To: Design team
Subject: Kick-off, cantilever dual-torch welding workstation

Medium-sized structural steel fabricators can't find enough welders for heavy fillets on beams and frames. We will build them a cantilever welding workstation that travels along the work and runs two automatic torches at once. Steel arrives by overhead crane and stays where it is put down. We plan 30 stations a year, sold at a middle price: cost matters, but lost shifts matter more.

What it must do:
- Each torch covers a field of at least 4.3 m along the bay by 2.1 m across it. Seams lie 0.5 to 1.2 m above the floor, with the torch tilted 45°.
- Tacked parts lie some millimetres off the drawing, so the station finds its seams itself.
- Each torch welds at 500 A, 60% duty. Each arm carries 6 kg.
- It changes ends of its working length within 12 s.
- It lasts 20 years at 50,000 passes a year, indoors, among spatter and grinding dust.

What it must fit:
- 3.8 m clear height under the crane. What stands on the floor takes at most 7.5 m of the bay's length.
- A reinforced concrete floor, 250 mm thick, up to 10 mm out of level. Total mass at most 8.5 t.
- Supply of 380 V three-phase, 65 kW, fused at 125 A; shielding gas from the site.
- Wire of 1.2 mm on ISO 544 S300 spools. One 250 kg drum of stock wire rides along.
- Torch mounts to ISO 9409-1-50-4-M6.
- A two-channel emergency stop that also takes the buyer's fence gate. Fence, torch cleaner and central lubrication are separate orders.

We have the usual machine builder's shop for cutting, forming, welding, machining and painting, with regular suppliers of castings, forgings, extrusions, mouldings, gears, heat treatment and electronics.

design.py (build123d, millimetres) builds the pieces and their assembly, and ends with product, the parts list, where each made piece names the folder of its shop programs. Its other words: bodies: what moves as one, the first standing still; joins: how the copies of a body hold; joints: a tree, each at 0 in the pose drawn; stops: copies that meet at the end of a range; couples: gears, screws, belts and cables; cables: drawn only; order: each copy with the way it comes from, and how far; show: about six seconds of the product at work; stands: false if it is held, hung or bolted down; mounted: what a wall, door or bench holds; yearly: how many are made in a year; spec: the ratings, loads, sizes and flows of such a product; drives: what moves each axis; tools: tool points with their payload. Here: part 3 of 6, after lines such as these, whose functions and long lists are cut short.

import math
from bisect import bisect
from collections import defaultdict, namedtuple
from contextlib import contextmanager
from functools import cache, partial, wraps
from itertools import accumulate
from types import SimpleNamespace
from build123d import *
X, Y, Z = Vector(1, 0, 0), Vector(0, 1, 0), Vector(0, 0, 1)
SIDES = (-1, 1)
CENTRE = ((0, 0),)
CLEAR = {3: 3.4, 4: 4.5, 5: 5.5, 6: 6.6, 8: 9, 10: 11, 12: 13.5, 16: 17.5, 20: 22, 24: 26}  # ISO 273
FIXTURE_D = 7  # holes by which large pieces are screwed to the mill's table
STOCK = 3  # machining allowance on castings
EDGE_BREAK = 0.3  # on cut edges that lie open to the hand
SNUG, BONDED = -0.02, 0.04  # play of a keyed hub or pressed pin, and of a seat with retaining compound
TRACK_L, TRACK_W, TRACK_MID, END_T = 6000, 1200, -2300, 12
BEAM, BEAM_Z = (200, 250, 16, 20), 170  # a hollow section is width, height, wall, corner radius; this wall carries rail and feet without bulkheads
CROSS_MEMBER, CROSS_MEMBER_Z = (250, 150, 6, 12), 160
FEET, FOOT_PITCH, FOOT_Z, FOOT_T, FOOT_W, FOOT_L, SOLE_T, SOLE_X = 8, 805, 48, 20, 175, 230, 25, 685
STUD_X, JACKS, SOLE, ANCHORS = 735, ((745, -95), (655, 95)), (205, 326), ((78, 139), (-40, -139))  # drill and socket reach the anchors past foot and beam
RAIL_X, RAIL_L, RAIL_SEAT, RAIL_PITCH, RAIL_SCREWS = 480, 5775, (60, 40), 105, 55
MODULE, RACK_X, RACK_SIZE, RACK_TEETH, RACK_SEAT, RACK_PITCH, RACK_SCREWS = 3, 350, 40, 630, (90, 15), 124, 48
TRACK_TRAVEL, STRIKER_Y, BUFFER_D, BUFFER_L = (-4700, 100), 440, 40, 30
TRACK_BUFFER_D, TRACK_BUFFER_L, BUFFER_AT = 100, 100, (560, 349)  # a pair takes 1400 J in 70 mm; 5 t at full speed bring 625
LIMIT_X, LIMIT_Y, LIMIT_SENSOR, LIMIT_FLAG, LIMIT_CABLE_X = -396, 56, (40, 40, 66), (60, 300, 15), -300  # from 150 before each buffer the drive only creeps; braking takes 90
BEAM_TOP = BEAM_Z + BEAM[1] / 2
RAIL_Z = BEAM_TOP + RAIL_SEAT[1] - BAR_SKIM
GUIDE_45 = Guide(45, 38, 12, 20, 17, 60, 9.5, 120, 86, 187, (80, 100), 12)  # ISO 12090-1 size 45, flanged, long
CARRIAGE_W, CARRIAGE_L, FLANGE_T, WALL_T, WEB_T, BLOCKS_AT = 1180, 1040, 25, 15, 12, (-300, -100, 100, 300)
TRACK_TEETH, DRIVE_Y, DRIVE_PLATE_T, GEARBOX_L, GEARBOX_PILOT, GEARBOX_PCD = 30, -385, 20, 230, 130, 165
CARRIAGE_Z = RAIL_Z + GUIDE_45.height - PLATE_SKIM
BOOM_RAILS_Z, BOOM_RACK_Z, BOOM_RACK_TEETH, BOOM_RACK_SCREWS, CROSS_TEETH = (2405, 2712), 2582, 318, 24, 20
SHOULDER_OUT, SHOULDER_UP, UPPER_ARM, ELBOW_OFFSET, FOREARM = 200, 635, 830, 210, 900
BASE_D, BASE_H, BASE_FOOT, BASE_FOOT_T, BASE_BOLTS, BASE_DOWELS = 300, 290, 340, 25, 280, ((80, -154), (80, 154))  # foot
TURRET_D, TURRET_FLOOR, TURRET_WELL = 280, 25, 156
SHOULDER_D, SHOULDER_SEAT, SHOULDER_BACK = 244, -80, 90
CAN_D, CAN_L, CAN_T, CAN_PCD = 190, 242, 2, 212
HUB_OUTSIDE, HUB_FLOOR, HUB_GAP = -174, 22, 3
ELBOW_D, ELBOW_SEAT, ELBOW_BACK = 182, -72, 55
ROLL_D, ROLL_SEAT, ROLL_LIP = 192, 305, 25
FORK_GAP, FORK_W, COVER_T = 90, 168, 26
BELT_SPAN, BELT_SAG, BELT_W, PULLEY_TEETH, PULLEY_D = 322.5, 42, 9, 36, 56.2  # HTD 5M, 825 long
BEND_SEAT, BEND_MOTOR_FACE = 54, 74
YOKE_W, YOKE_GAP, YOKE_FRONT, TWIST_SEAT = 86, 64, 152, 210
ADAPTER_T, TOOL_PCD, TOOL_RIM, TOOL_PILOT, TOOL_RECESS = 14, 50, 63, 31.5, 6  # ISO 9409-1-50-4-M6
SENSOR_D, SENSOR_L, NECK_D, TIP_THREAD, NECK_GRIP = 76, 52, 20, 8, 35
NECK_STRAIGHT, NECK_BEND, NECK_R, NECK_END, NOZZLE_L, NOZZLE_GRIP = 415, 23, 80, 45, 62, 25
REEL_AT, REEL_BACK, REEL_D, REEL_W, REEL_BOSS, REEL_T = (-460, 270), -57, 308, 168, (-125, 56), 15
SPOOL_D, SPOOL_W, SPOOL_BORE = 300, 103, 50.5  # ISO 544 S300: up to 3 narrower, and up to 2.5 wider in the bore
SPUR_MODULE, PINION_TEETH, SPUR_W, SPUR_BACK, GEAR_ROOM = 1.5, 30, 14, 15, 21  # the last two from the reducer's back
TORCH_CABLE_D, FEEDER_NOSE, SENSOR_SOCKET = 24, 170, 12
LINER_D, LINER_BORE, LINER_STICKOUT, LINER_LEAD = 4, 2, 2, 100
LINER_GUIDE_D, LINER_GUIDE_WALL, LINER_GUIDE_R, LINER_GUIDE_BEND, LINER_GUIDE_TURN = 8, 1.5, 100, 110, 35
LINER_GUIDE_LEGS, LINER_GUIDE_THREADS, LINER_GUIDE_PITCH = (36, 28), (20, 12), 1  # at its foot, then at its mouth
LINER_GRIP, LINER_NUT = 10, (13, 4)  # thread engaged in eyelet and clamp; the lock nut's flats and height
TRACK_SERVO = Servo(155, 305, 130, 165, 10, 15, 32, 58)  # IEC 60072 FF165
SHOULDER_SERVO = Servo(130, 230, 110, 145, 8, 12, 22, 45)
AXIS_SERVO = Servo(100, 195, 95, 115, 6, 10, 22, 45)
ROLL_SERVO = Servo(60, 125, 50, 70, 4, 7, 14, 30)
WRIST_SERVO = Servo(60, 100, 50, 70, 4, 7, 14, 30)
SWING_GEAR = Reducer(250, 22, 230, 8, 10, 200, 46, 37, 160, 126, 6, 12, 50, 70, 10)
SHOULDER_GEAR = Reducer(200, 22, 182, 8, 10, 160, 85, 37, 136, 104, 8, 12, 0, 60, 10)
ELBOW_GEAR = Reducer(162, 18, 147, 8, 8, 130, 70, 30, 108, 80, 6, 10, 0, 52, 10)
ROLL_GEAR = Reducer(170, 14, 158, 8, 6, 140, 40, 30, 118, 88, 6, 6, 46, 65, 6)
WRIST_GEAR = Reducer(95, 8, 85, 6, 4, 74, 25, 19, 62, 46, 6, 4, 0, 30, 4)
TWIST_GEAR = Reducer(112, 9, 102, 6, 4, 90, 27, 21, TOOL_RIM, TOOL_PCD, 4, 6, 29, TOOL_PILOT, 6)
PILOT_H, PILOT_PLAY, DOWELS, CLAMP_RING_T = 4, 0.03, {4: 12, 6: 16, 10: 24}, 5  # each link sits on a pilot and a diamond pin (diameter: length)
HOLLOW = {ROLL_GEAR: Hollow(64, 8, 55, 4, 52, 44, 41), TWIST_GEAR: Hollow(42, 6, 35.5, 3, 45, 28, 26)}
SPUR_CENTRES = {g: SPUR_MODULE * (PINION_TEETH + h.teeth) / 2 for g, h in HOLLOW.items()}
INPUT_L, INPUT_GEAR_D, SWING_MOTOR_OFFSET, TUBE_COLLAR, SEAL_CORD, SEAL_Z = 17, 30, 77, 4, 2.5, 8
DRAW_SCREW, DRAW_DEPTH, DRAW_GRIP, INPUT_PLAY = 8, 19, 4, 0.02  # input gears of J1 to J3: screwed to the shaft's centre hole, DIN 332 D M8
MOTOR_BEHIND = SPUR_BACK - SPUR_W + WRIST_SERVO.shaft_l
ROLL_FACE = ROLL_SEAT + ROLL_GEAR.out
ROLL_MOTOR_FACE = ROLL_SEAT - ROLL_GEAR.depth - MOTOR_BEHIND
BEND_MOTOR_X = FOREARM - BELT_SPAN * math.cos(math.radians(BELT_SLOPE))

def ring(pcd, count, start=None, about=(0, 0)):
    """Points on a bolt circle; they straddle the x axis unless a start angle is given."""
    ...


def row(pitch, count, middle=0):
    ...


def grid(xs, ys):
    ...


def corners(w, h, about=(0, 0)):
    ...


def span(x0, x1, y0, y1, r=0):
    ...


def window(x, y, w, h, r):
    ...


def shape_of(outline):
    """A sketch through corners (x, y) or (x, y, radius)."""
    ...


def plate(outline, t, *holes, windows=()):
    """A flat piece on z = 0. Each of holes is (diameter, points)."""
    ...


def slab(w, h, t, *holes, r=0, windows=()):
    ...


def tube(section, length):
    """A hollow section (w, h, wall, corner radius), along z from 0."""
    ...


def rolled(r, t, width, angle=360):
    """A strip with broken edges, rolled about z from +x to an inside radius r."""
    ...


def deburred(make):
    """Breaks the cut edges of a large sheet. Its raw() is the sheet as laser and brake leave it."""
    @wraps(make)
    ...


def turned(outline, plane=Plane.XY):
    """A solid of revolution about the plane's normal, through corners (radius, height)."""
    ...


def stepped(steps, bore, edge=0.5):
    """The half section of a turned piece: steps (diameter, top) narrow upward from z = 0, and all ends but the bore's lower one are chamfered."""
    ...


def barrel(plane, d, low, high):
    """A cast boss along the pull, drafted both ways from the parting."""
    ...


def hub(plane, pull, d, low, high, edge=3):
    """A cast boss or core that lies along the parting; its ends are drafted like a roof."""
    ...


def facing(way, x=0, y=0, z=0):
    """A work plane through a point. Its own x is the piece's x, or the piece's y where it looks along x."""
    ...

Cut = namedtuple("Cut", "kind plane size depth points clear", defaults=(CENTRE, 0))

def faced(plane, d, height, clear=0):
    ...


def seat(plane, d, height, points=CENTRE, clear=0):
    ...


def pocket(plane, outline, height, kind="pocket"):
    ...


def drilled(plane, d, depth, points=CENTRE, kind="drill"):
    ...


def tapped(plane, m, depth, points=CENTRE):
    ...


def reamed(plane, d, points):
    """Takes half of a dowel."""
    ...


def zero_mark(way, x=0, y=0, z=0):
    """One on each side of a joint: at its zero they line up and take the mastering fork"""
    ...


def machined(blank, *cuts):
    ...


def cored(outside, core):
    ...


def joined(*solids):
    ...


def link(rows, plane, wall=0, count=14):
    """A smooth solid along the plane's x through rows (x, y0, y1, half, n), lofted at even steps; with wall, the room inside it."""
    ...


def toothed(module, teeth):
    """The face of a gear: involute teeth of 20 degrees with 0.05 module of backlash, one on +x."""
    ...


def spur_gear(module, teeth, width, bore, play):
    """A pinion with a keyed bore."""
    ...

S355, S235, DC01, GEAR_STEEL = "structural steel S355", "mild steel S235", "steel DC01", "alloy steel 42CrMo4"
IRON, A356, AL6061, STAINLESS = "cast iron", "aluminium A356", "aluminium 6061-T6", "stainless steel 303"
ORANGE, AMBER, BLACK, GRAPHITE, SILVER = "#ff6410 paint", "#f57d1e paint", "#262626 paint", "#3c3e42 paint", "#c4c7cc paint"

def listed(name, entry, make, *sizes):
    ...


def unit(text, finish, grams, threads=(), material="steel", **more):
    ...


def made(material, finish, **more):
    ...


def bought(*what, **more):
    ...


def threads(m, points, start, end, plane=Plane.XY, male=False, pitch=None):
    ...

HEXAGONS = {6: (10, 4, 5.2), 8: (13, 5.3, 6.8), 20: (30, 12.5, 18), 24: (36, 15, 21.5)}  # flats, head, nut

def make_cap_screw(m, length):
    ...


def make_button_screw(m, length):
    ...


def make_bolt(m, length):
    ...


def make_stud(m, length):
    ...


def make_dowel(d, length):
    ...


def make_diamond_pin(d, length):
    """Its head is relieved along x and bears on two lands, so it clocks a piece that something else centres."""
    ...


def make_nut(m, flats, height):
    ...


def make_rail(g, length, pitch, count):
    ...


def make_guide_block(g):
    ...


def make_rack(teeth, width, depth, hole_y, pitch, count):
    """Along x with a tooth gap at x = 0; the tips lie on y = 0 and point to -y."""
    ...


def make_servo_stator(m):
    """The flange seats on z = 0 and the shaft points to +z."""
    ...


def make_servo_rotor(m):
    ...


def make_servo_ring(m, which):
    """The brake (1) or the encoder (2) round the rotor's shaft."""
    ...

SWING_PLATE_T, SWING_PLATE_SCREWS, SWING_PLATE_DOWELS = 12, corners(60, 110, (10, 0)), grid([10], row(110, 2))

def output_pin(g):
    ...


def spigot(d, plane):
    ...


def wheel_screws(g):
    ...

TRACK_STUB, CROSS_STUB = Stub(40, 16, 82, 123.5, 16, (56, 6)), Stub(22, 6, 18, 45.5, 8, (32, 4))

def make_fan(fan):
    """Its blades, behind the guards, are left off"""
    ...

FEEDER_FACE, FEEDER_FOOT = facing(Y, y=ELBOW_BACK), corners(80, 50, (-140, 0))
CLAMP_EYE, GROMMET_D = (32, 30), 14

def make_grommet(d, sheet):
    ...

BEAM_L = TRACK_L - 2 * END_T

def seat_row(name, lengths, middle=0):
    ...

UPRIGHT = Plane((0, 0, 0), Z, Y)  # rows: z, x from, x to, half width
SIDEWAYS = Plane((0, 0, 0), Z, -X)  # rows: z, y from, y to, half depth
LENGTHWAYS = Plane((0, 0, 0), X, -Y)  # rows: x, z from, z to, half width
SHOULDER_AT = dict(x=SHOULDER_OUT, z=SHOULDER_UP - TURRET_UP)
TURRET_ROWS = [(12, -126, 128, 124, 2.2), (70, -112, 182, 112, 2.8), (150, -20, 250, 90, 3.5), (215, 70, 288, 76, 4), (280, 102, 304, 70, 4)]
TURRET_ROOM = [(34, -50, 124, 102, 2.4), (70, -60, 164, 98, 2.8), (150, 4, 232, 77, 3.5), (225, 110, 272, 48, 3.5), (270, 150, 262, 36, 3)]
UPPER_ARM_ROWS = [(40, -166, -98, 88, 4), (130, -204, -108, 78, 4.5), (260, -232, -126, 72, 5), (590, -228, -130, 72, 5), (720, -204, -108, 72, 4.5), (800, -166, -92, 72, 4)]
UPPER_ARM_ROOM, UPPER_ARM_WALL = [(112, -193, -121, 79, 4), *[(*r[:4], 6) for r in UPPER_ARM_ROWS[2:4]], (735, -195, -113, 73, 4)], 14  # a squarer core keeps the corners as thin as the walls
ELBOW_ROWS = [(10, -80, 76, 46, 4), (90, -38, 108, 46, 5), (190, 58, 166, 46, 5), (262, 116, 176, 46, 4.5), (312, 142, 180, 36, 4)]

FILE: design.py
FOREARM_ROWS = [(ROLL_FACE - 6, -80, 80, 84, 2.4), (385, -66, 88, 97, 5), (480, -38, 96, 98, 6), (600, -24, 102, 98, 6), (740, -34, 90, 98, 6),
                (860, -60, 68, 98, 6), (FOREARM, -61, 61, 98, 6)]
YOKE_ROWS = [(0, -41, 41, 49, 6), (30, -62, 43, 50, 6), (75, -98, 45, 50, 6), (YOKE_FRONT + STOCK, -101, 52, 50, 6)]
COVER_OUTLINE = [(392, -52, 14), (480, -28, 300), (600, -15, 900), (740, -24, 600), (880, -57, 100), (957, -52, 50), (957, 52, 50), (740, 81, 900), (600, 93, 600), (392, 76, 14)]
COVER_SCREWS = [(408, -34), (408, 62), (600, -6), (690, 75), (850, -40), (825, 59)]
FOREARM_RECESSES = [[(418, -32, 12), (512, -12, 12), (512, 76, 12), (418, 68, 12)], span(550, 610, 13, 71, 12), [(650, -6, 12), (835, -22, 12), (835, 46, 12), (650, 68, 12)]]
BASE_FIXTURE = corners(316, 224)
YOKE_SCREWS = grid(row(75, 2), (-66, 36))
CAP_RECESS, ROLL_MOTOR_SPOT, ROLL_TUBE_SPOT = 30, 88, 58  # a hub cap's recess over its well's diameter; spot faces behind J4
ROLL_PORTS = ring(100, 8)[3:7]  # they hold the casting on the mill, and then take the grease nipple and three plugs
FEEDER_SCREWS = [ring(163, 8)[k] for k in (1, 2, 3)]
CLAMP_PADS = [facing(X, 74, -179, z) for z in (262, 590)]


def seen_from(side, points):
    """Points (x, z) of a link, on a plane that looks along side * y."""
    return [(x, -side * z, *rest) for x, z, *rest in points]


def reducer_seat(plane, g, deep, clear=0):
    return [seat(plane.offset(-deep), g.body, deep, clear=clear), tapped(plane, g.screw, 2 * g.screw + 2, ring(g.pcd, g.count))]


def output_holes(plane, g, floor):
    return drilled(plane, CLEAR[g.out_screw], floor + 1, ring(g.out_pcd, g.out_count))


def output_register(plane, g, clear=0):
    """A link's bore for the output's pilot, and its dowel hole."""
    return [seat(plane.offset(-PILOT_H - 1), g.pilot, PILOT_H + 1, clear=clear), reamed(plane, g.pin, output_pin(g))]


def motor_seat(plane, m, deep, about):
    return [seat(plane.offset(-deep), m.pilot, deep, [about]), tapped(plane, m.screw, 12, ring(m.pcd, 4, about=about))]

@cache
def arm_base_casting():
    """As each of the castings: its outside, its cores with their prints, the holes drilled first, and what is milled."""
    r, top = BASE_D / 2, facing(Z, z=BASE_H)
    shell = turned([(0, 5), (r + 14, 5), (r + 14, BASE_FOOT_T), (r + 10, BASE_FOOT_T + 14, 20), (r + 1, BASE_H - 30, 30), (r - 14, BASE_H + STOCK), (0, BASE_H + STOCK)])
    with BuildPart() as outside:
        with BuildSketch(Plane.XY.offset(-STOCK)):
            RectangleRounded(BASE_FOOT, BASE_FOOT, 30)
        extrude(amount=BASE_FOOT_T + STOCK + 1.5, taper=2)
        add(shell)
    core = turned([(0, -40), (r - 4, -40), (r - 1, -STOCK), (r - 8, BASE_H - 34, 22), (88, BASE_H - 28), (85, BASE_H + 40), (0, BASE_H + 40)])
    bolts = drilled(facing(-Z, z=-STOCK), CLEAR[20], BASE_FOOT_T + 2 * STOCK, corners(BASE_BOLTS, BASE_BOLTS))
    return outside.part, core, [drilled(top.offset(7), FIXTURE_D, 48, ring(SWING_GEAR.pcd, 8, 0)), drilled(facing(Z, z=30), FIXTURE_D, 35, BASE_FIXTURE), bolts, zero_mark(X, r + 2, 0, BASE_H - 50)], [
        pocket(facing(-Z), span(-172, 172, -172, 172), STOCK, "flat"), reamed(facing(-Z), 10, BASE_DOWELS),
        faced(top, BASE_D, STOCK, 168), *reducer_seat(top, SWING_GEAR, 32, 168)]


@cache
def turret_casting():
    axis, gear, back = facing(Y, **SHOULDER_AT), facing(-Y, y=SHOULDER_SEAT, **SHOULDER_AT), facing(Y, y=SHOULDER_BACK, **SHOULDER_AT)
    pad = facing(-Y, y=REEL_BACK)
    outside = joined(link(TURRET_ROWS, UPRIGHT), barrel(facing(Y, REEL_BOSS[0], 0, REEL_BOSS[1]), 72, REEL_BACK - STOCK, 30),
                     hub(Plane.XY.rotated((0, 0, 90)), Y, TURRET_D, -2.5, 26, 6), barrel(axis, SHOULDER_D, SHOULDER_SEAT - STOCK, SHOULDER_BACK + STOCK))
    bore = turned([(0, -125), (74, -125), (77, -46), (96, -42), (98, 0), (93, 135), (0, 135)], axis)
    well = turned([(0, TURRET_FLOOR), (TURRET_WELL / 2, TURRET_FLOOR, 3), (TURRET_WELL / 2 - 3, 250), (0, 254)], Plane.XY.rotated((0, 0, 90)))
    return outside, joined(link(TURRET_ROOM, UPRIGHT), bore, well), [zero_mark(X, TURRET_D / 2, 0, 10), zero_mark(X, SHOULDER_OUT + SHOULDER_D / 2 - 2, SHOULDER_SEAT + 8, SHOULDER_AT["z"])], [
        faced(facing(-Z), TURRET_D + 2, 7), seat(facing(-Z, z=TURRET_FLOOR + 1), SWING_GEAR.bore, TURRET_FLOOR + 1), output_holes(facing(-Z), SWING_GEAR, TURRET_FLOOR),
        *output_register(facing(-Z), SWING_GEAR, SWING_GEAR.bore),
        faced(gear, SHOULDER_D, STOCK + 2, 146), *reducer_seat(gear, SHOULDER_GEAR, 38, 146), pocket(pad, span(-175, -88, 32, 104, 11), 39), tapped(pad, 10, 18, REEL_SCREWS),
        faced(back, SHOULDER_D, STOCK, 184), tapped(back, 5, 12, ring(CAN_PCD, 4))]


def arm_hubs():
    """Each end of the upper arm: height, diameter, reducer, that reducer's seat, and the well for its screws."""
    return (0, SHOULDER_D - 6, SHOULDER_GEAR, SHOULDER_SEAT, 128), (UPPER_ARM, ELBOW_D + 6, ELBOW_GEAR, ELBOW_SEAT, 102)


@cache
def upper_arm_casting():
    outside = [link(UPPER_ARM_ROWS, SIDEWAYS), *(turned([(0, -8), (16, -8), (12, 0), (0, 0)], pad) for pad in CLAMP_PADS)]
    holes = [drilled(facing(Y, y=-100), FIXTURE_D, 140, seen_from(1, corners(40, 400, (0, 425)))), *(tapped(pad, 6, 20) for pad in CLAMP_PADS)]
    core, cuts = [link(UPPER_ARM_ROOM, SIDEWAYS, UPPER_ARM_WALL)], []
    for z, d, g, seat_y, well in arm_hubs():
        axis, face = facing(-Y, z=z), seat_y - g.out
        inner, outer = facing(Y, y=face, z=z), facing(-Y, y=HUB_OUTSIDE + 3, z=z)
        outside.append(hub(axis, X, d, HUB_GAP - STOCK - seat_y, -HUB_OUTSIDE - 2, 22))
        recess, wall, floor = g.od / 2 - 1, d / 2 - 18, HUB_FLOOR + STOCK - face
        core += [turned([(0, 35), (recess, 35), (recess, -face - STOCK, 4), (20, -face - STOCK), (20, floor), (wall, floor, 4), (wall, 157, 4), (well / 2 - 4, 157), (well / 2 - 4, 200), (0, 200)], axis),
                 hub(axis, X, 2 * recess + 6, 30, 55), hub(axis, X, well, 195, 225), turned(span(0, 11, 20, 135), Plane((0, -154, z), X, -Z if z else Z))]
        holes += [output_holes(inner.offset(STOCK), g, HUB_FLOOR + 2 * STOCK), zero_mark(-X if z else X, -d / 2 if z else d / 2, seat_y - 12, z)]
        cuts += [faced(facing(Y, y=seat_y - HUB_GAP, z=z), d + 2, 15, g.od - 4), seat(inner, g.od + 6, g.out - HUB_GAP), *output_register(inner, g),
                 seat(outer, well + CAP_RECESS, 21, clear=well - 10), seat(facing(-Y, y=face - HUB_FLOOR, z=z), well, face - HUB_FLOOR - HUB_OUTSIDE - 3),
                 tapped(outer, 4, 10, ring(well + 15, 4))]
    return joined(*outside), joined(*core), holes, cuts


@cache
def elbow_housing_casting():
    gear, back = facing(-Y, y=ELBOW_SEAT), facing(Y, y=ELBOW_BACK)
    front, rear = facing(X, ROLL_SEAT, 0, ELBOW_OFFSET), facing(-X, ROLL_MOTOR_FACE, 0, ELBOW_OFFSET)
    outside = joined(link(ELBOW_ROWS, LENGTHWAYS), barrel(facing(Y), ELBOW_D, ELBOW_SEAT - STOCK, ELBOW_BACK),
                     hub(facing(X, z=ELBOW_OFFSET), Y, ROLL_D, ROLL_MOTOR_FACE - 3, ROLL_SEAT + ROLL_LIP, 4),
                     hub(facing(X, 0, SPUR_CENTRES[ROLL_GEAR], ELBOW_OFFSET), Y, 86, ROLL_MOTOR_FACE - 3.5, ROLL_SEAT - 18, 10))
    bore = turned([(0, -115), (59, -115), (62, -46), (71, -43), (73, 0), (69, 100), (0, 100)], facing(Y))
    room = link([(30, -50, 74, 42, 3), (100, -20, 104, 45, 4), (205, 82, 164, 45, 4)], LENGTHWAYS, 10)
    gears, motor = ROLL_GEAR.depth + GEAR_ROOM, (SPUR_CENTRES[ROLL_GEAR], 0)
    marks = [zero_mark(-X, 2 - ELBOW_D / 2, ELBOW_SEAT + 8), zero_mark(Z, ROLL_SEAT - 8, 0, ELBOW_OFFSET + ROLL_D / 2)]
    pilot = hub(front, Y, ROLL_GEAR.body - 10, 2 * STOCK - gears, 90)
    return outside, joined(room, bore, pilot), [tapped(rear.offset(6), 8, 20, ROLL_PORTS), tapped(back, 6, 14, seen_from(1, FEEDER_SCREWS)), *marks], [
        faced(gear, ELBOW_D, STOCK, 116), *reducer_seat(gear, ELBOW_GEAR, 30, 116),
        seat(front, ROLL_GEAR.od + 4, ROLL_LIP + 9, clear=100), *reducer_seat(front, ROLL_GEAR, gears),
        seat(rear, ROLL_MOTOR_SPOT, 6, [motor]), seat(rear, ROLL_TUBE_SPOT, 6), seat(rear.offset(-11), HOLLOW[ROLL_GEAR].tube_d, 11), *motor_seat(rear, ROLL_SERVO, 32, motor)]


@cache
def forearm_casting():
    half, root = FORK_W / 2, facing(-X, ROLL_FACE)
    skin = joined(link(FOREARM_ROWS, LENGTHWAYS, count=24), barrel(facing(Y, FOREARM), 126, -100, 100))
    stock = shape_of([(ROLL_FACE - 5, 0), (ROLL_FACE - 2, -half - STOCK), (1000, -half - STOCK), (1000, half + STOCK), (ROLL_FACE - 2, half + STOCK)])
    recesses = [facing(Y * s, y=s * (half + STOCK + 1)) * shape_of(seen_from(s, outline)) for s in SIDES for outline in FOREARM_RECESSES]
    with BuildPart() as outside:
        add(skin)
        extrude(stock, amount=200, both=True, mode=Mode.INTERSECT)
        for recess in recesses:
            extrude(recess, amount=-32, taper=3, mode=Mode.SUBTRACT)
    trough = Plane.XZ * shape_of([(ROLL_FACE + 16, -115), (ROLL_FACE + 16, 62, 12), (480, 84, 200), (600, 91, 200), (665, 87), (675, 135), (1000, 135), (1000, -115)])
    with BuildPart() as core:
        extrude(trough, amount=FORK_GAP / 2, both=True)
    cuts = [faced(root, 200, 5), seat(root.offset(-17), ROLL_GEAR.bore, 17), output_holes(root, ROLL_GEAR, 16), *output_register(root, ROLL_GEAR, ROLL_GEAR.bore)]
    marks = [zero_mark(Z, ROLL_FACE + 10, 0, 83), zero_mark(Z, FOREARM, 5 - BEND_SEAT, 61)]
    for s in SIDES:
        side, wrist = facing(Y * s, y=s * half), facing(Y * s, FOREARM, s * BEND_SEAT)
        cuts += [pocket(side, seen_from(s, span(ROLL_FACE, FOREARM + 64, -72, 100)), STOCK, "flat"), tapped(side, 4, 10, seen_from(s, COVER_SCREWS)),
                 seat(wrist, WRIST_GEAR.od + 2, half - BEND_SEAT), seat(wrist.offset(-10), WRIST_GEAR.body, 10), tapped(wrist, 4, 11, ring(WRIST_GEAR.pcd, WRIST_GEAR.count))]
    motor = facing(Y, BEND_MOTOR_X, BEND_MOTOR_FACE, BELT_SAG)
    cuts += [pocket(motor, span(-56, 56, -36, 36, 11), half - BEND_MOTOR_FACE), pocket(motor.offset(-30), span(-34, 34, -33, 33, 11), 30), tapped(motor, 4, 10, BEND_PLATE_SCREWS)]
    return outside.part, core.part, [drilled(facing(Y, y=60), FIXTURE_D, 120, seen_from(1, corners(340, 40, (630, 20)))), *marks], cuts


@cache
def wrist_yoke_casting():
    half, front = YOKE_W / 2, facing(X, YOKE_FRONT)
    skin = joined(link(YOKE_ROWS, LENGTHWAYS), barrel(facing(Y), 88, -55, 55))
    stock = shape_of([(-60, -half - 2), (YOKE_FRONT + 1.6, -half - 2), (YOKE_FRONT + 2.8, 0), (YOKE_FRONT + 1.6, half + 2), (-60, half + 2)])
    with BuildPart() as outside:
        add(skin)
        extrude(stock, amount=200, both=True, mode=Mode.INTERSECT)
    tunnel = Plane.XZ * shape_of([(-75, -89), (190, -89), (190, 35), (70, 35), (62, 75), (-75, 75)])
    with BuildPart() as core:
        extrude(tunnel, amount=YOKE_GAP / 2, both=True)
    drive, idle = facing(Y, y=half), facing(-Y, y=-half)
    return outside.part, core.part, [zero_mark(Z, 0, 5.5 - half, 43)], [
        *[pocket(facing(Y * s, y=s * half), seen_from(s, span(-46, YOKE_FRONT + 4, -102, 54)), 6, "flat") for s in SIDES],
        output_holes(drive, WRIST_GEAR, 11), reamed(drive, WRIST_GEAR.pin, output_pin(WRIST_GEAR)),
        seat(idle.offset(-7.5), 65 + BONDED, 7.5), seat(idle.offset(-12), 60, 4.5), seat(idle.offset(-YOKE_W - 0.5), WRIST_GEAR.pilot, 12.5),  # in line, in one set-up
        pocket(front, span(-46, 46, -103, 54), STOCK, "flat"), tapped(front, 4, 12, YOKE_SCREWS)]


def cast_and_machined(casting):
    outside, core, holes, cuts = casting()
    return machined(cored(outside, core), *holes, *cuts)


@made(IRON, SILVER)
def make_arm_base():
    return cast_and_machined(arm_base_casting)


@made(IRON, GRAPHITE)
def make_turret():
    return cast_and_machined(turret_casting)


@made(A356, "#55585c paint")
def make_upper_arm():
    return cast_and_machined(upper_arm_casting)


@made(A356, GRAPHITE)
def make_elbow_housing():
    return cast_and_machined(elbow_housing_casting)


@made(A356, GRAPHITE)
def make_forearm():
    return cast_and_machined(forearm_casting)


@made(A356, GRAPHITE)
def make_wrist_yoke():
    return cast_and_machined(wrist_yoke_casting)


# ---------------------------------------------------------------- gears
# Hardened, with ground bores; the flanks stay as hobbed
PINIONS = {"track": (MODULE, TRACK_TEETH, 42, TRACK_STUB.d, SNUG), "cross": (MODULE, CROSS_TEETH, 28, CROSS_STUB.d, SNUG),
           "wrist": (SPUR_MODULE, PINION_TEETH, SPUR_W, WRIST_SERVO.shaft, BONDED)}  # module, teeth, width, bore, play


@made(GEAR_STEEL, "bright steel")
def make_track_pinion():
    return spur_gear(*PINIONS["track"])


@made(GEAR_STEEL, "bright steel")
def make_cross_pinion():
    return spur_gear(*PINIONS["cross"])


@made(GEAR_STEEL, "bright steel")
def make_wrist_pinion():
    return spur_gear(*PINIONS["wrist"])


def wheel_bore(g, stock=0):
    """From the top down: the recess that centres a wheel on its input shaft, and the way for the guard tube."""
    r, floor = HOLLOW[g].end_d / 2, SPUR_BACK - HOLLOW[g].end_l
    return [(r + 0.5, SPUR_W), (r - stock, SPUR_W - 0.5 - stock), (r - stock, floor), (g.bore / 2, floor), (g.bore / 2, 0)]


def input_wheel(g):
    face, bore = toothed(SPUR_MODULE, HOLLOW[g].teeth), turned([(0, 0), (0, SPUR_W), *wheel_bore(g)])
    with BuildPart() as wheel:
        extrude(face, amount=SPUR_W, dir=Z)
        add(bore, mode=Mode.SUBTRACT)
    return machined(wheel.part, wheel_holes(g))


def wheel_holes(g):
    return drilled(facing(-Z), CLEAR[HOLLOW[g].screw], SPUR_BACK - HOLLOW[g].end_l + 1, wheel_screws(g))


@made(GEAR_STEEL, "bright steel")
def make_roll_wheel():
    return input_wheel(ROLL_GEAR)


@made(GEAR_STEEL, "bright steel")
def make_wrist_wheel():
    return input_wheel(TWIST_GEAR)


def end_plate(stub):
    return turned(span(CLEAR[stub.screw] / 2, stub.plate[0] / 2, 0, stub.plate[1]))


@made(S355, "zinc steel")
def make_track_pinion_plate():
    return end_plate(TRACK_STUB)


@made(S355, "zinc steel")
def make_cross_pinion_plate():
    return end_plate(CROSS_STUB)


# ---------------------------------------------------------------- the arm's other pieces
GEAR_CASE_R, WHEEL_ROOM_D = 57, 74
GREASE_PORTS = [facing(Y * s, 0, s * GEAR_CASE_R, 20) for s in SIDES]  # one fills, one vents
GEAR_CASE_OUTLINE = [(101, -42, 24), (101, 42, 24), (18, GEAR_CASE_R, 120), (-GEAR_CASE_R, GEAR_CASE_R, 50), (-GEAR_CASE_R, -GEAR_CASE_R, 50), (18, -GEAR_CASE_R, 120)]
GEAR_CASE_L, GEAR_CASE_GRIP = TWIST_SEAT - YOKE_FRONT, 30
GEAR_CASE_SCREWS = [(-z, y) for y, z in YOKE_SCREWS]
BELT_ROOM, COVER_GRIP, COVER_EDGE = [(540, 12, 12), (945, -45, 36), (945, 38, 36), (540, 80, 12)], 12, 4
BEARING_CAP = ([(WRIST_GEAR.od, 8), (WRIST_GEAR.body - 0.04, 16), (54, 19), (50.01, 26)], 40)  # steps and bore
ADAPTER_TOP, SENSOR_SCREWS, SENSOR_PIN = PILOT_H + ADAPTER_T, ring(64, 4, 90 / 4), [(-TOOL_PCD / 2, 0)]
SPOOL_Z, FELT_T, BRAKE_PLATE_T, SPINDLE_STEM = 10, 4, 3, 24  # the spool's brake
BRAKE_SPRING_Z = SPOOL_Z + SPOOL_W + FELT_T + BRAKE_PLATE_T
BRAKE_SPRING = {"wire": 2.5, "outer": 32, "active_coils": 7, "free_length": 64, "fitted_length": REEL_W - BRAKE_SPRING_Z}  # 35 N, 29 on the narrowest spool
BRAKE_SLEEVE_D, SPOOL_PLAY = 40, 1  # end play of the widest spool
SPINDLE = ([(70, SPOOL_Z), (SPOOL_BORE - 0.3, SPOOL_Z + SPOOL_W - 5), (SPINDLE_STEM, REEL_W)], 0)
SPINDLE_TAPS, SPINDLE_CAP = ((12, 24), (12, 28)), ([(76, 12)], CLEAR[12])
CASE_T, CASE_W, CASE_ANGLE, CASE_START = 1.5, REEL_W - 3, 310, 235  # the wire leaves by its gap
REEL_SCREWS = [(REEL_BOSS[0] + x, REEL_BOSS[1] + z) for x, z in ((-22, -6), (-4, 22), (12, -6))]
GUARD_R, GUARD_W, GUARD_ANGLE, TRAY_AT, TRAY_SLOPE, TRAY_EYE, TRAY_T = 178, 176, 135, (-420, 515), 13, (325, 91), 4
LINER_GUIDE_SEAT = LINER_GRIP + TRAY_T  # from the guide's foot to its lock nut
LINER_GUIDE_MOUTH = Pos(LINER_GUIDE_LEGS[0], LINER_GUIDE_R) * Rot(0, 0, LINER_GUIDE_BEND) * facing(X, LINER_GUIDE_LEGS[1], -LINER_GUIDE_R).location


def swing_plate_blank():
    motor = (-SWING_MOTOR_OFFSET, 0)
    return plate([(-129, -48, 8), (-60, -68, 20), (55, -68, 12), (55, 68, 12), (-60, 68, 20), (-129, 48, 8)], SWING_PLATE_T, (SWING_GEAR.bore, CENTRE),
                 (AXIS_SERVO.pilot - 15, [motor]), (6, ring(AXIS_SERVO.pcd, 4, about=motor)), (CLEAR[8], SWING_PLATE_SCREWS))


def swing_plate_cuts():
    return [seat(facing(Z, -SWING_MOTOR_OFFSET, 0, -0.5), AXIS_SERVO.pilot, SWING_PLATE_T + 0.5, clear=AXIS_SERVO.pilot - 15), reamed(facing(Z, z=SWING_PLATE_T), 6, SWING_PLATE_DOWELS)]


@made(AL6061, "aluminium")
def make_swing_motor_plate():
    return machined(swing_plate_blank(), *swing_plate_cuts())


def can_line(t):
    """The motor can from its crown to its rim, t outside its inner face."""
    r = CAN_D / 2 - CAN_T + t
    return [(0, CAN_L - CAN_T + t, 0), (r, CAN_L - CAN_T + t, 28 + t), (r, t, 5 - t), (CAN_D / 2 + 19, t, 0)]


@made("aluminium 3003-H14", "#6a6e74 paint")
def make_shoulder_motor_can():
    return machined(turned(can_line(0) + can_line(CAN_T)[::-1]), seat(Plane.XY, CLEAR[5] + 0.5, CAN_T, ring(CAN_PCD, 4)))


def hub_cap(well):
    with BuildPart() as cap:
        with BuildSketch():
            Circle(well / 2 + 14.5)
            with Locations(*ring(well + 15, 4)):
                Circle(CLEAR[4] / 2, mode=Mode.SUBTRACT)
        extrude(amount=3)
    return cap.part


@made(AL6061, SILVER)
def make_shoulder_cap():
    return hub_cap(arm_hubs()[0][-1])


@made(AL6061, SILVER)
def make_elbow_cap():
    return hub_cap(arm_hubs()[1][-1])


def clamp_ring(z, d, g, seat_y, well):
    """Spreads the force of a hub's screws over the aluminium"""
    blank = turned(span(g.out_pcd / 2 - 12, well / 2 - 1, 0, CLAMP_RING_T))
    return machined(blank, seat(Plane.XY, CLEAR[g.out_screw], CLAMP_RING_T, ring(g.out_pcd, g.out_count)))


@made(S355, "zinc steel")
def make_shoulder_clamp_ring():
    return clamp_ring(*arm_hubs()[0])


@made(S355, "zinc steel")
def make_elbow_clamp_ring():
    return clamp_ring(*arm_hubs()[1])


def guard_tube_outline(g):
    """From the flared collar on the housing's back, through the input shaft, into the slow output."""
    r, bore = (HOLLOW[g].tube_d - BONDED) / 2, HOLLOW[g].tube_bore / 2
    end = TUBE_COLLAR + MOTOR_BEHIND + g.depth + g.out + (-TOOL_RECESS - 0.5 if g is TWIST_GEAR else PILOT_H)
    return [(bore + 2, 0), (bore + 3.5, 0), (bore + 4, 0.5), (bore + 4, TUBE_COLLAR), (r, TUBE_COLLAR), (r, end - 1.5), (r - 0.4, end),
            (bore + 0.3, end), (bore, end - 1), (bore, TUBE_COLLAR), (bore + 0.6, 1.4)]


@made(STAINLESS, "stainless steel")
def make_roll_guard_tube():
    return turned(guard_tube_outline(ROLL_GEAR))


@made(STAINLESS, "stainless steel")
def make_twist_guard_tube():
    return turned(guard_tube_outline(TWIST_GEAR))


@bought("grease nipple M8, DIN 71412 A, straight", "zinc steel", 5, threads(8, CENTRE, 0, -10, male=True))
def make_grease_nipple():
    return joined(make_nut(4, 9, 3), turned([(0, -10), (4, -10), (4, 0), (3, 0), (3, 4), (2.2, 6), (3.25, 8), (2, 10.5), (0, 10.5)]))


@made(AL6061, "aluminium")
def make_feeder_bracket():
    outline = [(48, 40), (48, 100, 10), (-75, 150, 30), (-85, 250, 10), (-195, 250, 10), (-195, 170, 20), (-100, 15, 10), (-50, 15)]
    return plate(outline, 8, (140, CENTRE), (CLEAR[6], FEEDER_SCREWS + [(x, z + ELBOW_OFFSET) for x, z in FEEDER_FOOT]))


BEND_PLATE_SCREWS = corners(88, 40)


@made(S235, "zinc steel")
def make_bend_motor_plate():  # its slots slacken and tension the belt
    return slab(106, 68, 5, (WRIST_SERVO.pilot + 0.3, CENTRE), (4, ring(WRIST_SERVO.pcd, 4)), r=10, windows=[window(*p, 10, 5, 2.4) for p in BEND_PLATE_SCREWS])


def forearm_cover_cuts(side):
    """The cover lies on z = 0, with x along the forearm."""
    top = facing(Z, z=COVER_T)
    return [pocket(facing(-Z, z=COVER_T - 3), seen_from(-side, BELT_ROOM), COVER_T - 3), drilled(facing(-Z), CLEAR[4], COVER_GRIP + 1, seen_from(-side, COVER_SCREWS)),
            Cut("counterbore", top.offset(COVER_GRIP - COVER_T), 8, COVER_T - COVER_GRIP, seen_from(side, COVER_SCREWS))]


def forearm_cover(side):
    blank = plate(seen_from(side, COVER_OUTLINE), COVER_T)
    with BuildPart() as cover:
        add(blank)
        fillet(cover.edges().group_by(Axis.Z)[-1], COVER_EDGE)
    return machined(cover.part, *forearm_cover_cuts(side))


@made(AL6061, GRAPHITE)
def make_belt_cover():
    return forearm_cover(1)


@made(AL6061, GRAPHITE)
def make_harness_cover():
    return forearm_cover(-1)


@made(AL6061, "aluminium")
def make_wrist_bearing_cap():
    return machined(turned(stepped(*BEARING_CAP)), seat(Plane.XY, CLEAR[4], 8, ring(WRIST_GEAR.pcd, WRIST_GEAR.count)))


def gear_case_cuts():
    g, front, rear = TWIST_GEAR, facing(Z, z=GEAR_CASE_L), facing(-Z)
    return [*reducer_seat(front, g, g.depth + 0.5), seat(front.offset(-g.depth - GEAR_ROOM), WHEEL_ROOM_D, GEAR_ROOM - 0.5),
            Cut("counterbore", facing(Z, z=GEAR_CASE_GRIP), 8, GEAR_CASE_L - GEAR_CASE_GRIP, GEAR_CASE_SCREWS),
            *motor_seat(rear, WRIST_SERVO, 32, (SPUR_CENTRES[g], 0)), seat(rear.offset(-11), HOLLOW[g].tube_d, 11), drilled(rear, CLEAR[4], GEAR_CASE_GRIP + 1, GEAR_CASE_SCREWS)]


def gear_case_holes():
    return [*(tapped(port, 6, GEAR_CASE_R - WHEEL_ROOM_D / 2 + 2.5) for port in GREASE_PORTS), zero_mark(-X, -GEAR_CASE_R, 0, GEAR_CASE_L - 8)]


@made(AL6061, GRAPHITE)
def make_wrist_gear_case():
    return machined(plate(GEAR_CASE_OUTLINE, GEAR_CASE_L), *gear_case_cuts(), *gear_case_holes())


def adapter_outline():
    """Its spigot centres it in the tool flange, and a like recess centres the torch mount."""
    r, pilot, bore, top = SENSOR_D / 2, TOOL_PILOT / 2, HOLLOW[TWIST_GEAR].tube_bore / 2, ADAPTER_TOP
    nose, floor = pilot - PILOT_PLAY / 2, top - PILOT_H - 1
    return [(bore + 0.5, 0), (nose - 0.5, 0), (nose, 0.5), (nose, PILOT_H), (r - 0.5, PILOT_H), (r, PILOT_H + 0.5), (r, top - 0.5), (r - 0.5, top),
            (pilot + 0.5, top), (pilot, top - 0.5), (pilot, floor), (bore, floor), (bore, 0.5)]


def adapter_cuts():
    top = facing(Z, z=ADAPTER_TOP)
    return [drilled(top, CLEAR[6], ADAPTER_T, ring(TOOL_PCD, 4)), Cut("counterbore", top.offset(-7), 10.5, 7, ring(TOOL_PCD, 4)),
            drilled(top, TWIST_GEAR.pin, ADAPTER_T + 0.5, output_pin(TWIST_GEAR) + SENSOR_PIN, "ream"), tapped(top, 4, 10, SENSOR_SCREWS)]


ADAPTER_MARK = zero_mark(-X, -SENSOR_D / 2, 0, PILOT_H + ADAPTER_T / 2)


@made(AL6061, "aluminium")
def make_torch_adapter():  # ISO 9409-1-50-4-M6
    return machined(turned(adapter_outline()), *adapter_cuts(), ADAPTER_MARK)


SENSOR_CLAMP, NECK_DIMPLE = facing(Y, 0, 22, SENSOR_L - 10), 2


@bought("insulated torch mount with collision sensor 24 V, clamp bore 20", "#e6e6e6 paint", 650, threads(6, CENTRE, 0, -12, SENSOR_CLAMP), "aluminium")
def make_collision_sensor():
    r, socket, neck = SENSOR_D / 2, TORCH_CABLE_D / 2 + 1, SENSOR_L - NECK_GRIP
    case = turned([(9, 0), (r, 0), (r, 34, 3), (r - 8, SENSOR_L, 4), (NECK_D / 2 + 0.03, SENSOR_L), (NECK_D / 2 + 0.03, neck), (9, neck)])
    return machined(joined(case, spigot(TOOL_PILOT, facing(-Z))), seat(facing(Z, z=-PILOT_H), 2 * socket, PILOT_H + SENSOR_SOCKET), reamed(facing(-Z), TWIST_GEAR.pin, SENSOR_PIN),
                    seat(Plane.XY, CLEAR[4], 12, SENSOR_SCREWS), seat(facing(Z, z=12), 8, SENSOR_L, SENSOR_SCREWS), drilled(SENSOR_CLAMP, 6, 14), seat(SENSOR_CLAMP, 7, 20))


NECK_MOUTH = Plane(Pos(NECK_STRAIGHT, NECK_R) * Rot(0, 0, NECK_BEND) * facing(X, NECK_END, -NECK_R).location)


@bought("water-cooled swan neck 600 A with insulated jacket, nozzle thread M20x1.5, tip thread M8", "chrome", 800,
        threads(NECK_D, CENTRE, 0, -NOZZLE_GRIP, NECK_MOUTH, True, 1.5) + threads(TIP_THREAD, CENTRE, 0, -14, NECK_MOUTH), "brass")
def make_torch_neck():
    """Along x, bent toward +y. The mount's set screw clocks it by a dimple."""
    with BuildPart() as neck:
        with BuildLine():
            straight = Line((0, 0), (NECK_STRAIGHT, 0))
            bend = JernArc(straight @ 1, straight % 1, NECK_R, NECK_BEND)
            PolarLine(bend @ 1, NECK_END, NECK_BEND)
        with BuildSketch(Plane.YZ):
            Circle(NECK_D / 2)
            Circle(TIP_THREAD / 2, mode=Mode.SUBTRACT)
        sweep()
    return machined(neck.part, drilled(facing(-Z, NECK_GRIP - 10, 0, -NECK_D / 2), 6.1, NECK_DIMPLE))


@bought("screw-on gas nozzle, bore 15, M20x1.5", "chrome", 90, threads(NECK_D, CENTRE, 0, NOZZLE_GRIP, pitch=1.5), "copper")
def make_gas_nozzle():
    return turned([(12.5, 0), (12.5, 38), (9.5, NOZZLE_L), (7.5, NOZZLE_L), (7.5, NOZZLE_GRIP), (NECK_D / 2, NOZZLE_GRIP), (NECK_D / 2, 0)])


@bought("contact tip 1.2 mm with gas diffuser, 600 A, M8", "copper", 20, threads(TIP_THREAD, CENTRE, 0, -12, male=True), "copper")
def make_contact_tip():
    r = TIP_THREAD / 2
    tip = turned([(2.5, -12), (r, -12), (r, 0), (5, 0), (5, 12), (3, 36), (0.7, 36), (0.7, 10), (2.5, 10)])
    return machined(tip, drilled(facing(X, 6, 0, 6), 2.5, 12), drilled(facing(Y, 0, 6, 6), 2.5, 12))


@made(S355, GRAPHITE)
@deburred
def make_reel_bracket():
    x, z = TRAY_AT
    outline = [(-90, 34, 15), (-90, 92, 25), (-290, 120, 60), (-345, 300, 200), (x, z), (x - 140, z - 140 * math.tan(math.radians(TRAY_SLOPE))), (-570, 250, 150), (-400, 4, 40), (-260, 4, 40), (-165, 34, 40)]
    return plate(outline, REEL_T, (CLEAR[10], REEL_SCREWS), (CLEAR[12], [REEL_AT]))


@made(S235, GRAPHITE)
@deburred
def make_reel_tray():
    return plate([(0, 0), (200, 0, 100), (425, 50, 36), (425, 132, 36), (200, 182, 100), (0, 182, 10)], TRAY_T, (CLEAR[LINER_GUIDE_D], [TRAY_EYE]))


@made(S235, "#6a6e74 paint")
def make_reel_guard():
    return rolled(GUARD_R, 2, GUARD_W, GUARD_ANGLE)


REEL_STRUT, REEL_STRUT_L, STRUT_AT = (80, 80, 3, 6), 110, (-230, 62)
STRUT_FLANGE, STRUT_SCREWS = window(0, 9, 100, 110, 12), corners(76, 80, (0, 9))


@made(S235, SILVER)
def make_reel_strut():
    return tube(REEL_STRUT, REEL_STRUT_L)


@made(S235, SILVER)
def make_strut_flange():
    return plate(STRUT_FLANGE, 6, (6, STRUT_SCREWS), (50, CENTRE))


@made(DC01, SILVER)
def make_strut_cover():
    return plate(STRUT_FLANGE, 3, (CLEAR[6], STRUT_SCREWS))


@made(AL6061, "aluminium")
def make_reel_spindle():
    return machined(turned(stepped(*SPINDLE)), tapped(facing(-Z), *SPINDLE_TAPS[1]), tapped(facing(Z, z=SPINDLE[0][-1][1]), *SPINDLE_TAPS[0]))


@bought("felt washer 25 x 76 x 4", "grey felt", 5, material="felt")
def make_spool_brake_washer():
    return turned(span(SPINDLE_STEM / 2 + 0.5, 38, 0, FELT_T))


def brake_plate_outline():
    top, well, r = BRAKE_PLATE_T + BRAKE_SPRING["fitted_length"] - SPOOL_PLAY, BRAKE_SPRING["outer"] + 2, SPINDLE_STEM / 2 + 0.25
    return stepped([(76, BRAKE_PLATE_T), (BRAKE_SLEEVE_D, top)], well)[:-1] + [(well / 2, BRAKE_PLATE_T), (r, BRAKE_PLATE_T), (r, 0.5), (r + 0.5, 0)]


@made(S235, "zinc steel")
def make_spool_brake_plate():
    """Its sleeve stands round the spring and meets the lid, so that the spool stays on its seat when J1 swings."""
    return turned(brake_plate_outline())

@made("stainless steel 304", "stainless steel")
def make_spool_brake_spring():
    r = BRAKE_SPRING["outer"] / 2
    return turned(span(r - BRAKE_SPRING["wire"], r, 0, BRAKE_SPRING["fitted_length"]))


@made(DC01, "#9a9ca2 paint")
def make_reel_case():
    return rolled(REEL_D / 2 - CASE_T, CASE_T, CASE_W, CASE_ANGLE)


def reel_lid_blank():
    return turned(span(CLEAR[12] / 2, REEL_D / 2, 0, 3))


@made(AL6061, "#d6d6d6 paint")
def make_reel_lid():
    with BuildPart() as lid:
        add(reel_lid_blank())
        chamfer(lid.edges().filter_by(GeomType.CIRCLE).group_by(SortBy.RADIUS)[-1], EDGE_BREAK)
    return lid.part


@bought("wire inlet nipple M8x1, hexagon 14, brass, with ceramic eyelet of bore 2", "nickel", 14,
        threads(LINER_GUIDE_D, CENTRE, 0, LINER_GRIP + LINER_STICKOUT, pitch=LINER_GUIDE_PITCH), "brass")
def make_wire_eyelet():  # the liner butts against the ceramic, which keeps the live wire off the tray
    floor, r = LINER_GRIP + LINER_STICKOUT, LINER_BORE / 2
    return joined(make_nut(LINER_GUIDE_D, 14, floor), turned([(r, floor), (6.5, floor), (6.5, floor + 7, 1), (4, floor + 7), (r, floor + 2)]))


@made(S235, "zinc steel", threads=threads(LINER_GUIDE_D, CENTRE, 0, LINER_GUIDE_THREADS[0], facing(X), True, LINER_GUIDE_PITCH) +
      threads(LINER_GUIDE_D, CENTRE, 0, -LINER_GUIDE_THREADS[1], Plane(LINER_GUIDE_MOUTH), True, LINER_GUIDE_PITCH))
def make_liner_guide():
    """From its foot along x, bent toward +y. The liner runs right through it"""
    with BuildPart() as part:
        with BuildLine():
            foot = Line((0, 0), (LINER_GUIDE_LEGS[0], 0))
            bend = JernArc(foot @ 1, foot % 1, LINER_GUIDE_R, LINER_GUIDE_BEND)
            PolarLine(bend @ 1, LINER_GUIDE_LEGS[1], LINER_GUIDE_BEND)
        with BuildSketch(Plane.YZ):
            Circle(LINER_GUIDE_D / 2)
            Circle(LINER_GUIDE_D / 2 - LINER_GUIDE_WALL, mode=Mode.SUBTRACT)
        sweep()
        chamfer(part.faces().filter_by(GeomType.PLANE).edges().group_by(SortBy.LENGTH)[-1], 0.5)
    return part.part


@bought("liner nut M8x1 with collet for a wire liner of 4, hexagon 12, brass", "nickel", 9,
        threads(LINER_GUIDE_D, CENTRE, 0, LINER_GRIP, pitch=LINER_GUIDE_PITCH), "brass")
def make_liner_clamp():  # the nut drives its collet against the guide's mouth, which closes it on the liner
    r, top = LINER_D / 2, LINER_GRIP + 8
    return joined(make_nut(LINER_GUIDE_D, 12, LINER_GRIP), turned([(r, LINER_GRIP), (5.5, LINER_GRIP), (4, top), (r + 0.5, top), (r, top - 2)]))


@made(AL6061, "aluminium")
def make_reel_cap():
    return turned(stepped(*SPINDLE_CAP))


# ---------------------------------------------------------------- fitting: every copy's place, body, joins and step
PLACES, BODIES = defaultdict(list), defaultdict(list)
JOINS, JOINTS, STOPS, COUPLES, DRIVES, TOOLS, CABLES, FLOWS, MOUNTED, ORDER = ([] for _ in range(10))
NOW = SimpleNamespace(frame=Location(), body="track", steps=ORDER)
HERE = Location()


def at(x=0, y=0, z=0, along=X, up=Z):
    return Location(Plane((x, y, z), along, up))


def fin(x, y, z, out, up=Z, t=WEB_T):
    """The place of a plate that stands out from a wall, centred on its thickness."""
    return at(x, y, z, out, out.cross(up)) * Pos(0, 0, -t / 2)


def point(*p, frame=HERE):
    return [round(v, 4) + 0.0 for v in (NOW.frame * frame * Pos(*p)).position]


def heading(way, frame=HERE):
    return [round(v, 7) + 0.0 for v in (NOW.frame * frame * Pos(way)).position - (NOW.frame * frame).position]


@contextmanager
def on(frame=HERE, body=None):
    """What follows is placed in this frame and belongs to this body."""
    before = NOW.frame, NOW.body
    NOW.frame, NOW.body = NOW.frame * Location(frame), body or NOW.body
    yield
    NOW.frame, NOW.body = before


@contextmanager
def aside(name, *moves):
    """What follows is built on the bench. The moves lead from its place outward."""
    outer, NOW.steps = NOW.steps, []
    yield
    outer += [{"group": name, "steps": NOW.steps}, step(["@" + name], *moves)]
    NOW.steps = outer


def step(copies, *moves):
    way = {"path": [heading(move) for move in moves]} if moves[1:] else {"from": heading(moves[0].normalized()), "travel": round(moves[0].length)}
    return {"put": copies, **way}


def copies_of(name, *places, body=None):
    first = len(PLACES[name]) + 1
    PLACES[name] += [NOW.frame * Location(place) for place in places or [HERE]]
    copies = [f"{name}-{n}" for n in range(first, len(PLACES[name]) + 1)]
    BODIES[body or NOW.body] += copies
    return copies


def put(name, *places, way=Z * 300, weld=(), body=None, then=(), **more):
    """One step: copies that come in from way, each welded to the copies in weld."""
    copies = copies_of(name, *places, body=body)
    NOW.steps.append(step(list(copies), way, *then) | more)
    join(copies, weld, "weld")
    return copies


def also(name, *places, body=None):
    """More parts of the bought unit in the last step."""
    copies = copies_of(name, *places, body=body)
    NOW.steps[-1]["put"] += copies
    return copies


def join(these, those, how):
    JOINS.extend([a, b, how] for a in these for b in those)


FASTENERS = {"Cap screw": ("ISO4762", make_cap_screw), "Button screw": ("ISO7380", make_button_screw), "Bolt": ("ISO4017", make_bolt),
             "Stud": ("ROD", make_stud), "Set screw": ("ISO4026", make_stud)}


def screws(m, length, plane, points=CENTRE, kind="Cap screw", finish="zinc steel", **more):
    """Their heads bear on the plane. Cap screws are class 12.9 and bolts 10.9; all but the jacks are set with medium thread lock."""
    standard, make = FASTENERS[kind]
    name = listed(f"{kind} M{m}x{length}", {"bought": f"{standard} M{m}x{length}", "finish": finish}, make, m, length)
    return put(name, *[plane.location * Pos(*p) for p in points], way=plane.z_dir * (length + 2), **more)


def nuts(m, plane, points, travel, finish="zinc steel"):
    name = listed(f"Nut M{m}", {"bought": f"ISO4032 M{m}", "finish": finish}, make_nut, m, *HEXAGONS[m][::2])
    return put(name, *[plane.location * Pos(*p) for p in points], way=plane.z_dir * travel)


def diamond_pin(d, plane, place, into, centre=(0, 0)):
    """Its shank is pressed into the piece under the plane, with the relief toward the pilot or dowel at centre."""
    length, turn = DOWELS[d], math.degrees(math.atan2(place[1] - centre[1], place[0] - centre[0]))
    entry = unit(f"hardened diamond locating pin {d} x {length}, shank ground p6, head f7", "ground steel", round(0.005 * d * d * length, 1))
    pin = put(listed(f"Diamond pin {d}x{length}", entry, make_diamond_pin, d, length), plane.location * Pos(*place, -DOWELS[d] / 2) * Rot(0, 0, turn), way=plane.z_dir * length)
    join(pin, into, "press")


def dowels(d, plane, points, into):
    """A round pin and a diamond pin, pressed half way in."""
    name = listed(f"Dowel {d}x{DOWELS[d]}", {"bought": f"ISO2338 {d}x{DOWELS[d]}"}, make_dowel, d, DOWELS[d])
    join(put(name, plane.location * Pos(*points[0], -DOWELS[d] / 2), way=plane.z_dir * DOWELS[d]), into, "press")
    diamond_pin(d, plane, points[1], into, points[0])


def panel_nut(sheet):
    entry = unit("thin panel nut M22x1.5, hexagon 27, 3 thick, brass", "nickel", 7, threads(22, CENTRE, 0, 3, pitch=1.5), "brass")
    put(listed("Panel nut", entry, make_nut, 22, 27, 3), facing(-Z, z=-sheet), way=Z * -45)


def grommet(d, sheet, place):
    entry = unit(f"cord grip grommet for a cable of {d}, hole {GROMMET_D}", "black rubber", 2, material="rubber")
    with on(place):
        put(listed(f"Cable grommet {d}", entry, make_grommet, d, sheet), way=Z * 15)


def fan(name, text, grams, size, wall):
    """On the inside of a wall whose inner face is z = 0."""
    holes = corners(size.pitch, size.pitch)
    put(listed(name, unit(text, "black plastic", grams, threads(size.screw, holes, 0, 3 * size.screw), "aluminium"), make_fan, size), way=Z * 20)
    screws(size.screw, wall + 10, facing(-Z, z=-wall), holes)


def joint(name, kind, parent, moves, axis=Z, **more):
    """A joint through the origin of the present frame."""
    JOINTS.append({"name": name, "type": kind, "on": parent, "moves": moves, "at": point(0, 0, 0), "axis": heading(axis), **more})


def spinner(name):
    """A shaft that turns about z in the present body."""
    joint(name, "hinge", NOW.body, name)
    return name


def couple(follows, drive, follower, driver, **how):
    COUPLES.append({"follows": follows, "drive": drive, "between": follower + driver, **how})


def drive(name, motor, rated, peak, speed):
    DRIVES.append({"joint": name, "by": motor.stator + motor.rotor, "rated": rated, "peak": peak, "speed": speed, "brake": True})


Motor = namedtuple("Motor", "stator rotor body")
SERVOS = {TRACK_SERVO: ("Track", "5.5 kW, 17.5 N m", "#4f8fd6 paint", 23000), SHOULDER_SERVO: ("Shoulder", "3 kW, 9.5 N m", BLACK, 11500),
          AXIS_SERVO: ("Axis", "2 kW, 6.4 N m", "#b4b7bc paint", 6500), ROLL_SERVO: ("Roll", "400 W, 1.27 N m", BLACK, 1700), WRIST_SERVO: ("Wrist", "200 W, 0.64 N m", BLACK, 1200)}
SOCKETS = {}


def servo(axis, m, turn=0):
    """The motor of an axis, with its flange on z = 0 and its sockets turned from +x."""
    size, rating, finish, grams = SERVOS[m]
    text = f"AC servo motor {rating}, 400 V, with shaft seal, 24 V brake and absolute encoder"
    part = lambda name, look, share, *make, holes=(): listed(f"{size} motor {name}", unit(text, look, round(share * grams), holes), *make)
    body, centre_hole = spinner(f"{axis} rotor"), threads(DRAW_SCREW, CENTRE, m.shaft_l, m.shaft_l - DRAW_DEPTH) * (m.shaft == AXIS_SERVO.shaft)
    stator = put(part("stator", finish, 0.62, make_servo_stator, m), Rot(0, 0, turn), way=Z * -(m.shaft_l + 5))
    rotor = also(part("rotor", "bright steel", 0.26, make_servo_rotor, m, holes=centre_hole), body=body)
    also(part("brake", "black steel", 0.1, make_servo_ring, m, 1))
    also(part("encoder", "green plastic", 0.02, make_servo_ring, m, 2))
    SOCKETS[axis] = NOW.body, NOW.frame * Rot(0, 0, turn), m
    return Motor(stator, rotor, body)


def servo_screws(m, length):
    screws(m.screw, length, facing(-Z, z=-m.flange), ring(m.pcd, 4))


def guide(name, g, length, holes, blocks, body, screw, clear):
    """A rail along x with its blocks, which are pushed aside in steps of clear for the screws that they cover."""
    text, size = ("profile rail guide size 45 with long roller blocks, C 116 kN", "Large") if g is GUIDE_45 else ("profile rail guide size 35 with ball blocks", "Small")
    put(listed(name, unit(text, "ground steel", round(0.0066 * g.rail_w * g.rail_h * length, -2)), make_rail, g, length, *holes), way=Z * 100)
    entry = unit(text, "grey steel", 4100 if g is GUIDE_45 else 1450, threads(g.thread, corners(*g.holes), g.height, g.height - 2 * g.thread + 2))
    runners = also(listed(f"{size} guide block", entry, make_guide_block, g), *[Pos(x, 0) for x in blocks], body=body)
    left = row(*holes)
    for shift in (0, clear, 2 * clear, 3 * clear):
        free = [x for x in left if all(abs(x - b - shift) >= (g.length + g.head) / 2 for b in blocks)]
        left = [x for x in left if x not in free]
        pushed = {"aside": {block: heading(X * shift) for block in runners}} if shift else {}
        if free:
            screws(g.screw, screw, facing(Z, z=g.rail_h - g.sink), grid(free, [0]), **pushed)


def rolling(teeth, travel, toward):
    """Degrees about z that a pinion turns for each mm of travel, with its rack lying toward that side."""
    return -math.degrees(travel.dot(Vector(heading(Z)).cross(toward)) / (MODULE * teeth / 2))


# ---------------------------------------------------------------- track, carriage and column
TRACK_SIDES = {s: at(y=TRACK_MID, along=X * s) for s in SIDES}
FEET_Y = row(FOOT_PITCH, FEET)
TRACK_STOP = TRACK_TRAVEL[1] + STRIKER_Y + TRACK_BUFFER_L - TRACK_MID


def weld_track():
    beams = {s: put("Track beam", side * at((TRACK_W - BEAM[0]) / 2, BEAM_L / 2, BEAM_Z, X, -Y)) for s, side in TRACK_SIDES.items()}
    both = beams[-1] + beams[1]
    put("Cross member", *[at(BEAM[0] - TRACK_W / 2, TRACK_MID + y, CROSS_MEMBER_Z, Y, X) for y in FEET_Y], weld=both)
    put("Rack seat", *[at(RACK_X + RACK_SEAT[0] / 2, y, BEAM_TOP, -Y) for y in seat_row("Rack seat", "rack", TRACK_MID)], weld=beams[1])
    put("Limit flag", *[at(LIMIT_X - 10, LIMIT_Y + end, BEAM_TOP) for end in TRACK_TRAVEL], weld=beams[-1])
    for s, side in TRACK_SIDES.items():
        with on(side):
            put("Track end plate", facing(-Y, y=-BEAM_L / 2), way=Y * -50, weld=both)
            put("Rail seat", *[at(RAIL_X, y, BEAM_TOP, -Y) for y in seat_row("Rail seat", "rail")], weld=beams[s])
            put("End block", *[facing(-Y, BUFFER_AT[0], y, BUFFER_AT[1]) for y in (-TRACK_STOP, TRACK_STOP + FLANGE_T)], weld=beams[s])
            feet = put("Foot plate", *[at(TRACK_W / 2, y, FOOT_Z) for y in FEET_Y], way=X * 50, weld=beams[s])
            gussets = put("Foot gusset", *[fin(TRACK_W / 2, v, FOOT_Z + FOOT_T, X) for y in FEET_Y for v in row(150, 2, y)], weld=beams[s])
            JOINS.extend([rib, feet[k // 2], "weld"] for k, rib in enumerate(gussets))
    for side in TRACK_SIDES.values():
        with on(side):
            screws(20, 35, facing(-Z, z=SOLE_T + HEXAGONS[20][1]), [(x, -y - v) for y in FEET_Y for x, v in JACKS], "Bolt", ORANGE)


def fit_track():
    """The soles lie loose until the studs have drawn them under the feet; the floor is then drilled through them. Returns the rack and the front buffers."""
    soles = {s: put("Sole plate", *[side * Pos(SOLE_X, y) for y in FEET_Y]) for s, side in TRACK_SIDES.items()}
    with aside("track frame", Z * 100):
        weld_track()
    for s, side in TRACK_SIDES.items():
        with on(side):
            screws(24, 130, facing(Z, z=131), grid([STUD_X], FEET_Y), "Stud", ORANGE)
            nuts(24, facing(Z, z=FOOT_Z + FOOT_T), grid([STUD_X], FEET_Y), 100, ORANGE)
            anchors = put("Floor anchor", *[Pos(SOLE_X + x, y + v, SOLE_T) for y in FEET_Y for x, v in ANCHORS])
            MOUNTED.extend(soles[s])
            JOINS.extend([anchor, soles[s][k // 2], "rests"] for k, anchor in enumerate(anchors))  # screwed into the concrete, they clamp the soles down
            buffers = [put("Track buffer", facing(Y * -e, BUFFER_AT[0], e * TRACK_STOP, BUFFER_AT[1]), way=Y * (-e * 30))[0] for e in SIDES]
            with on(at(RAIL_X, 0, RAIL_Z, Y)):
                forward = heading(X)[1]
                guide("Track rail", GUIDE_45, RAIL_L, (RAIL_PITCH, RAIL_SCREWS), [forward * (y - TRACK_MID) for y in BLOCKS_AT], "carriage", 40, -900 * forward)
    with on(Pos(RAIL_X, 0, CARRIAGE_Z)):
        joint("track", "slide", "track", "carriage", Y, range=list(TRACK_TRAVEL))
    with on(at(RACK_X, TRACK_MID, BEAM_TOP + RACK_SEAT[1], -Y)):
        entry = unit("hardened rack, module 3, 40 x 40, in three lengths", "bare steel", 68000)
        rack = put(listed("Track rack", entry, make_rack, RACK_TEETH, RACK_SIZE, RACK_SIZE, 25, RACK_PITCH, RACK_SCREWS), way=Z * 100)
        screws(8, 40, facing(Z, z=RACK_SIZE - 12), grid(row(RACK_PITCH, RACK_SCREWS), [25]))
    return rack, buffers
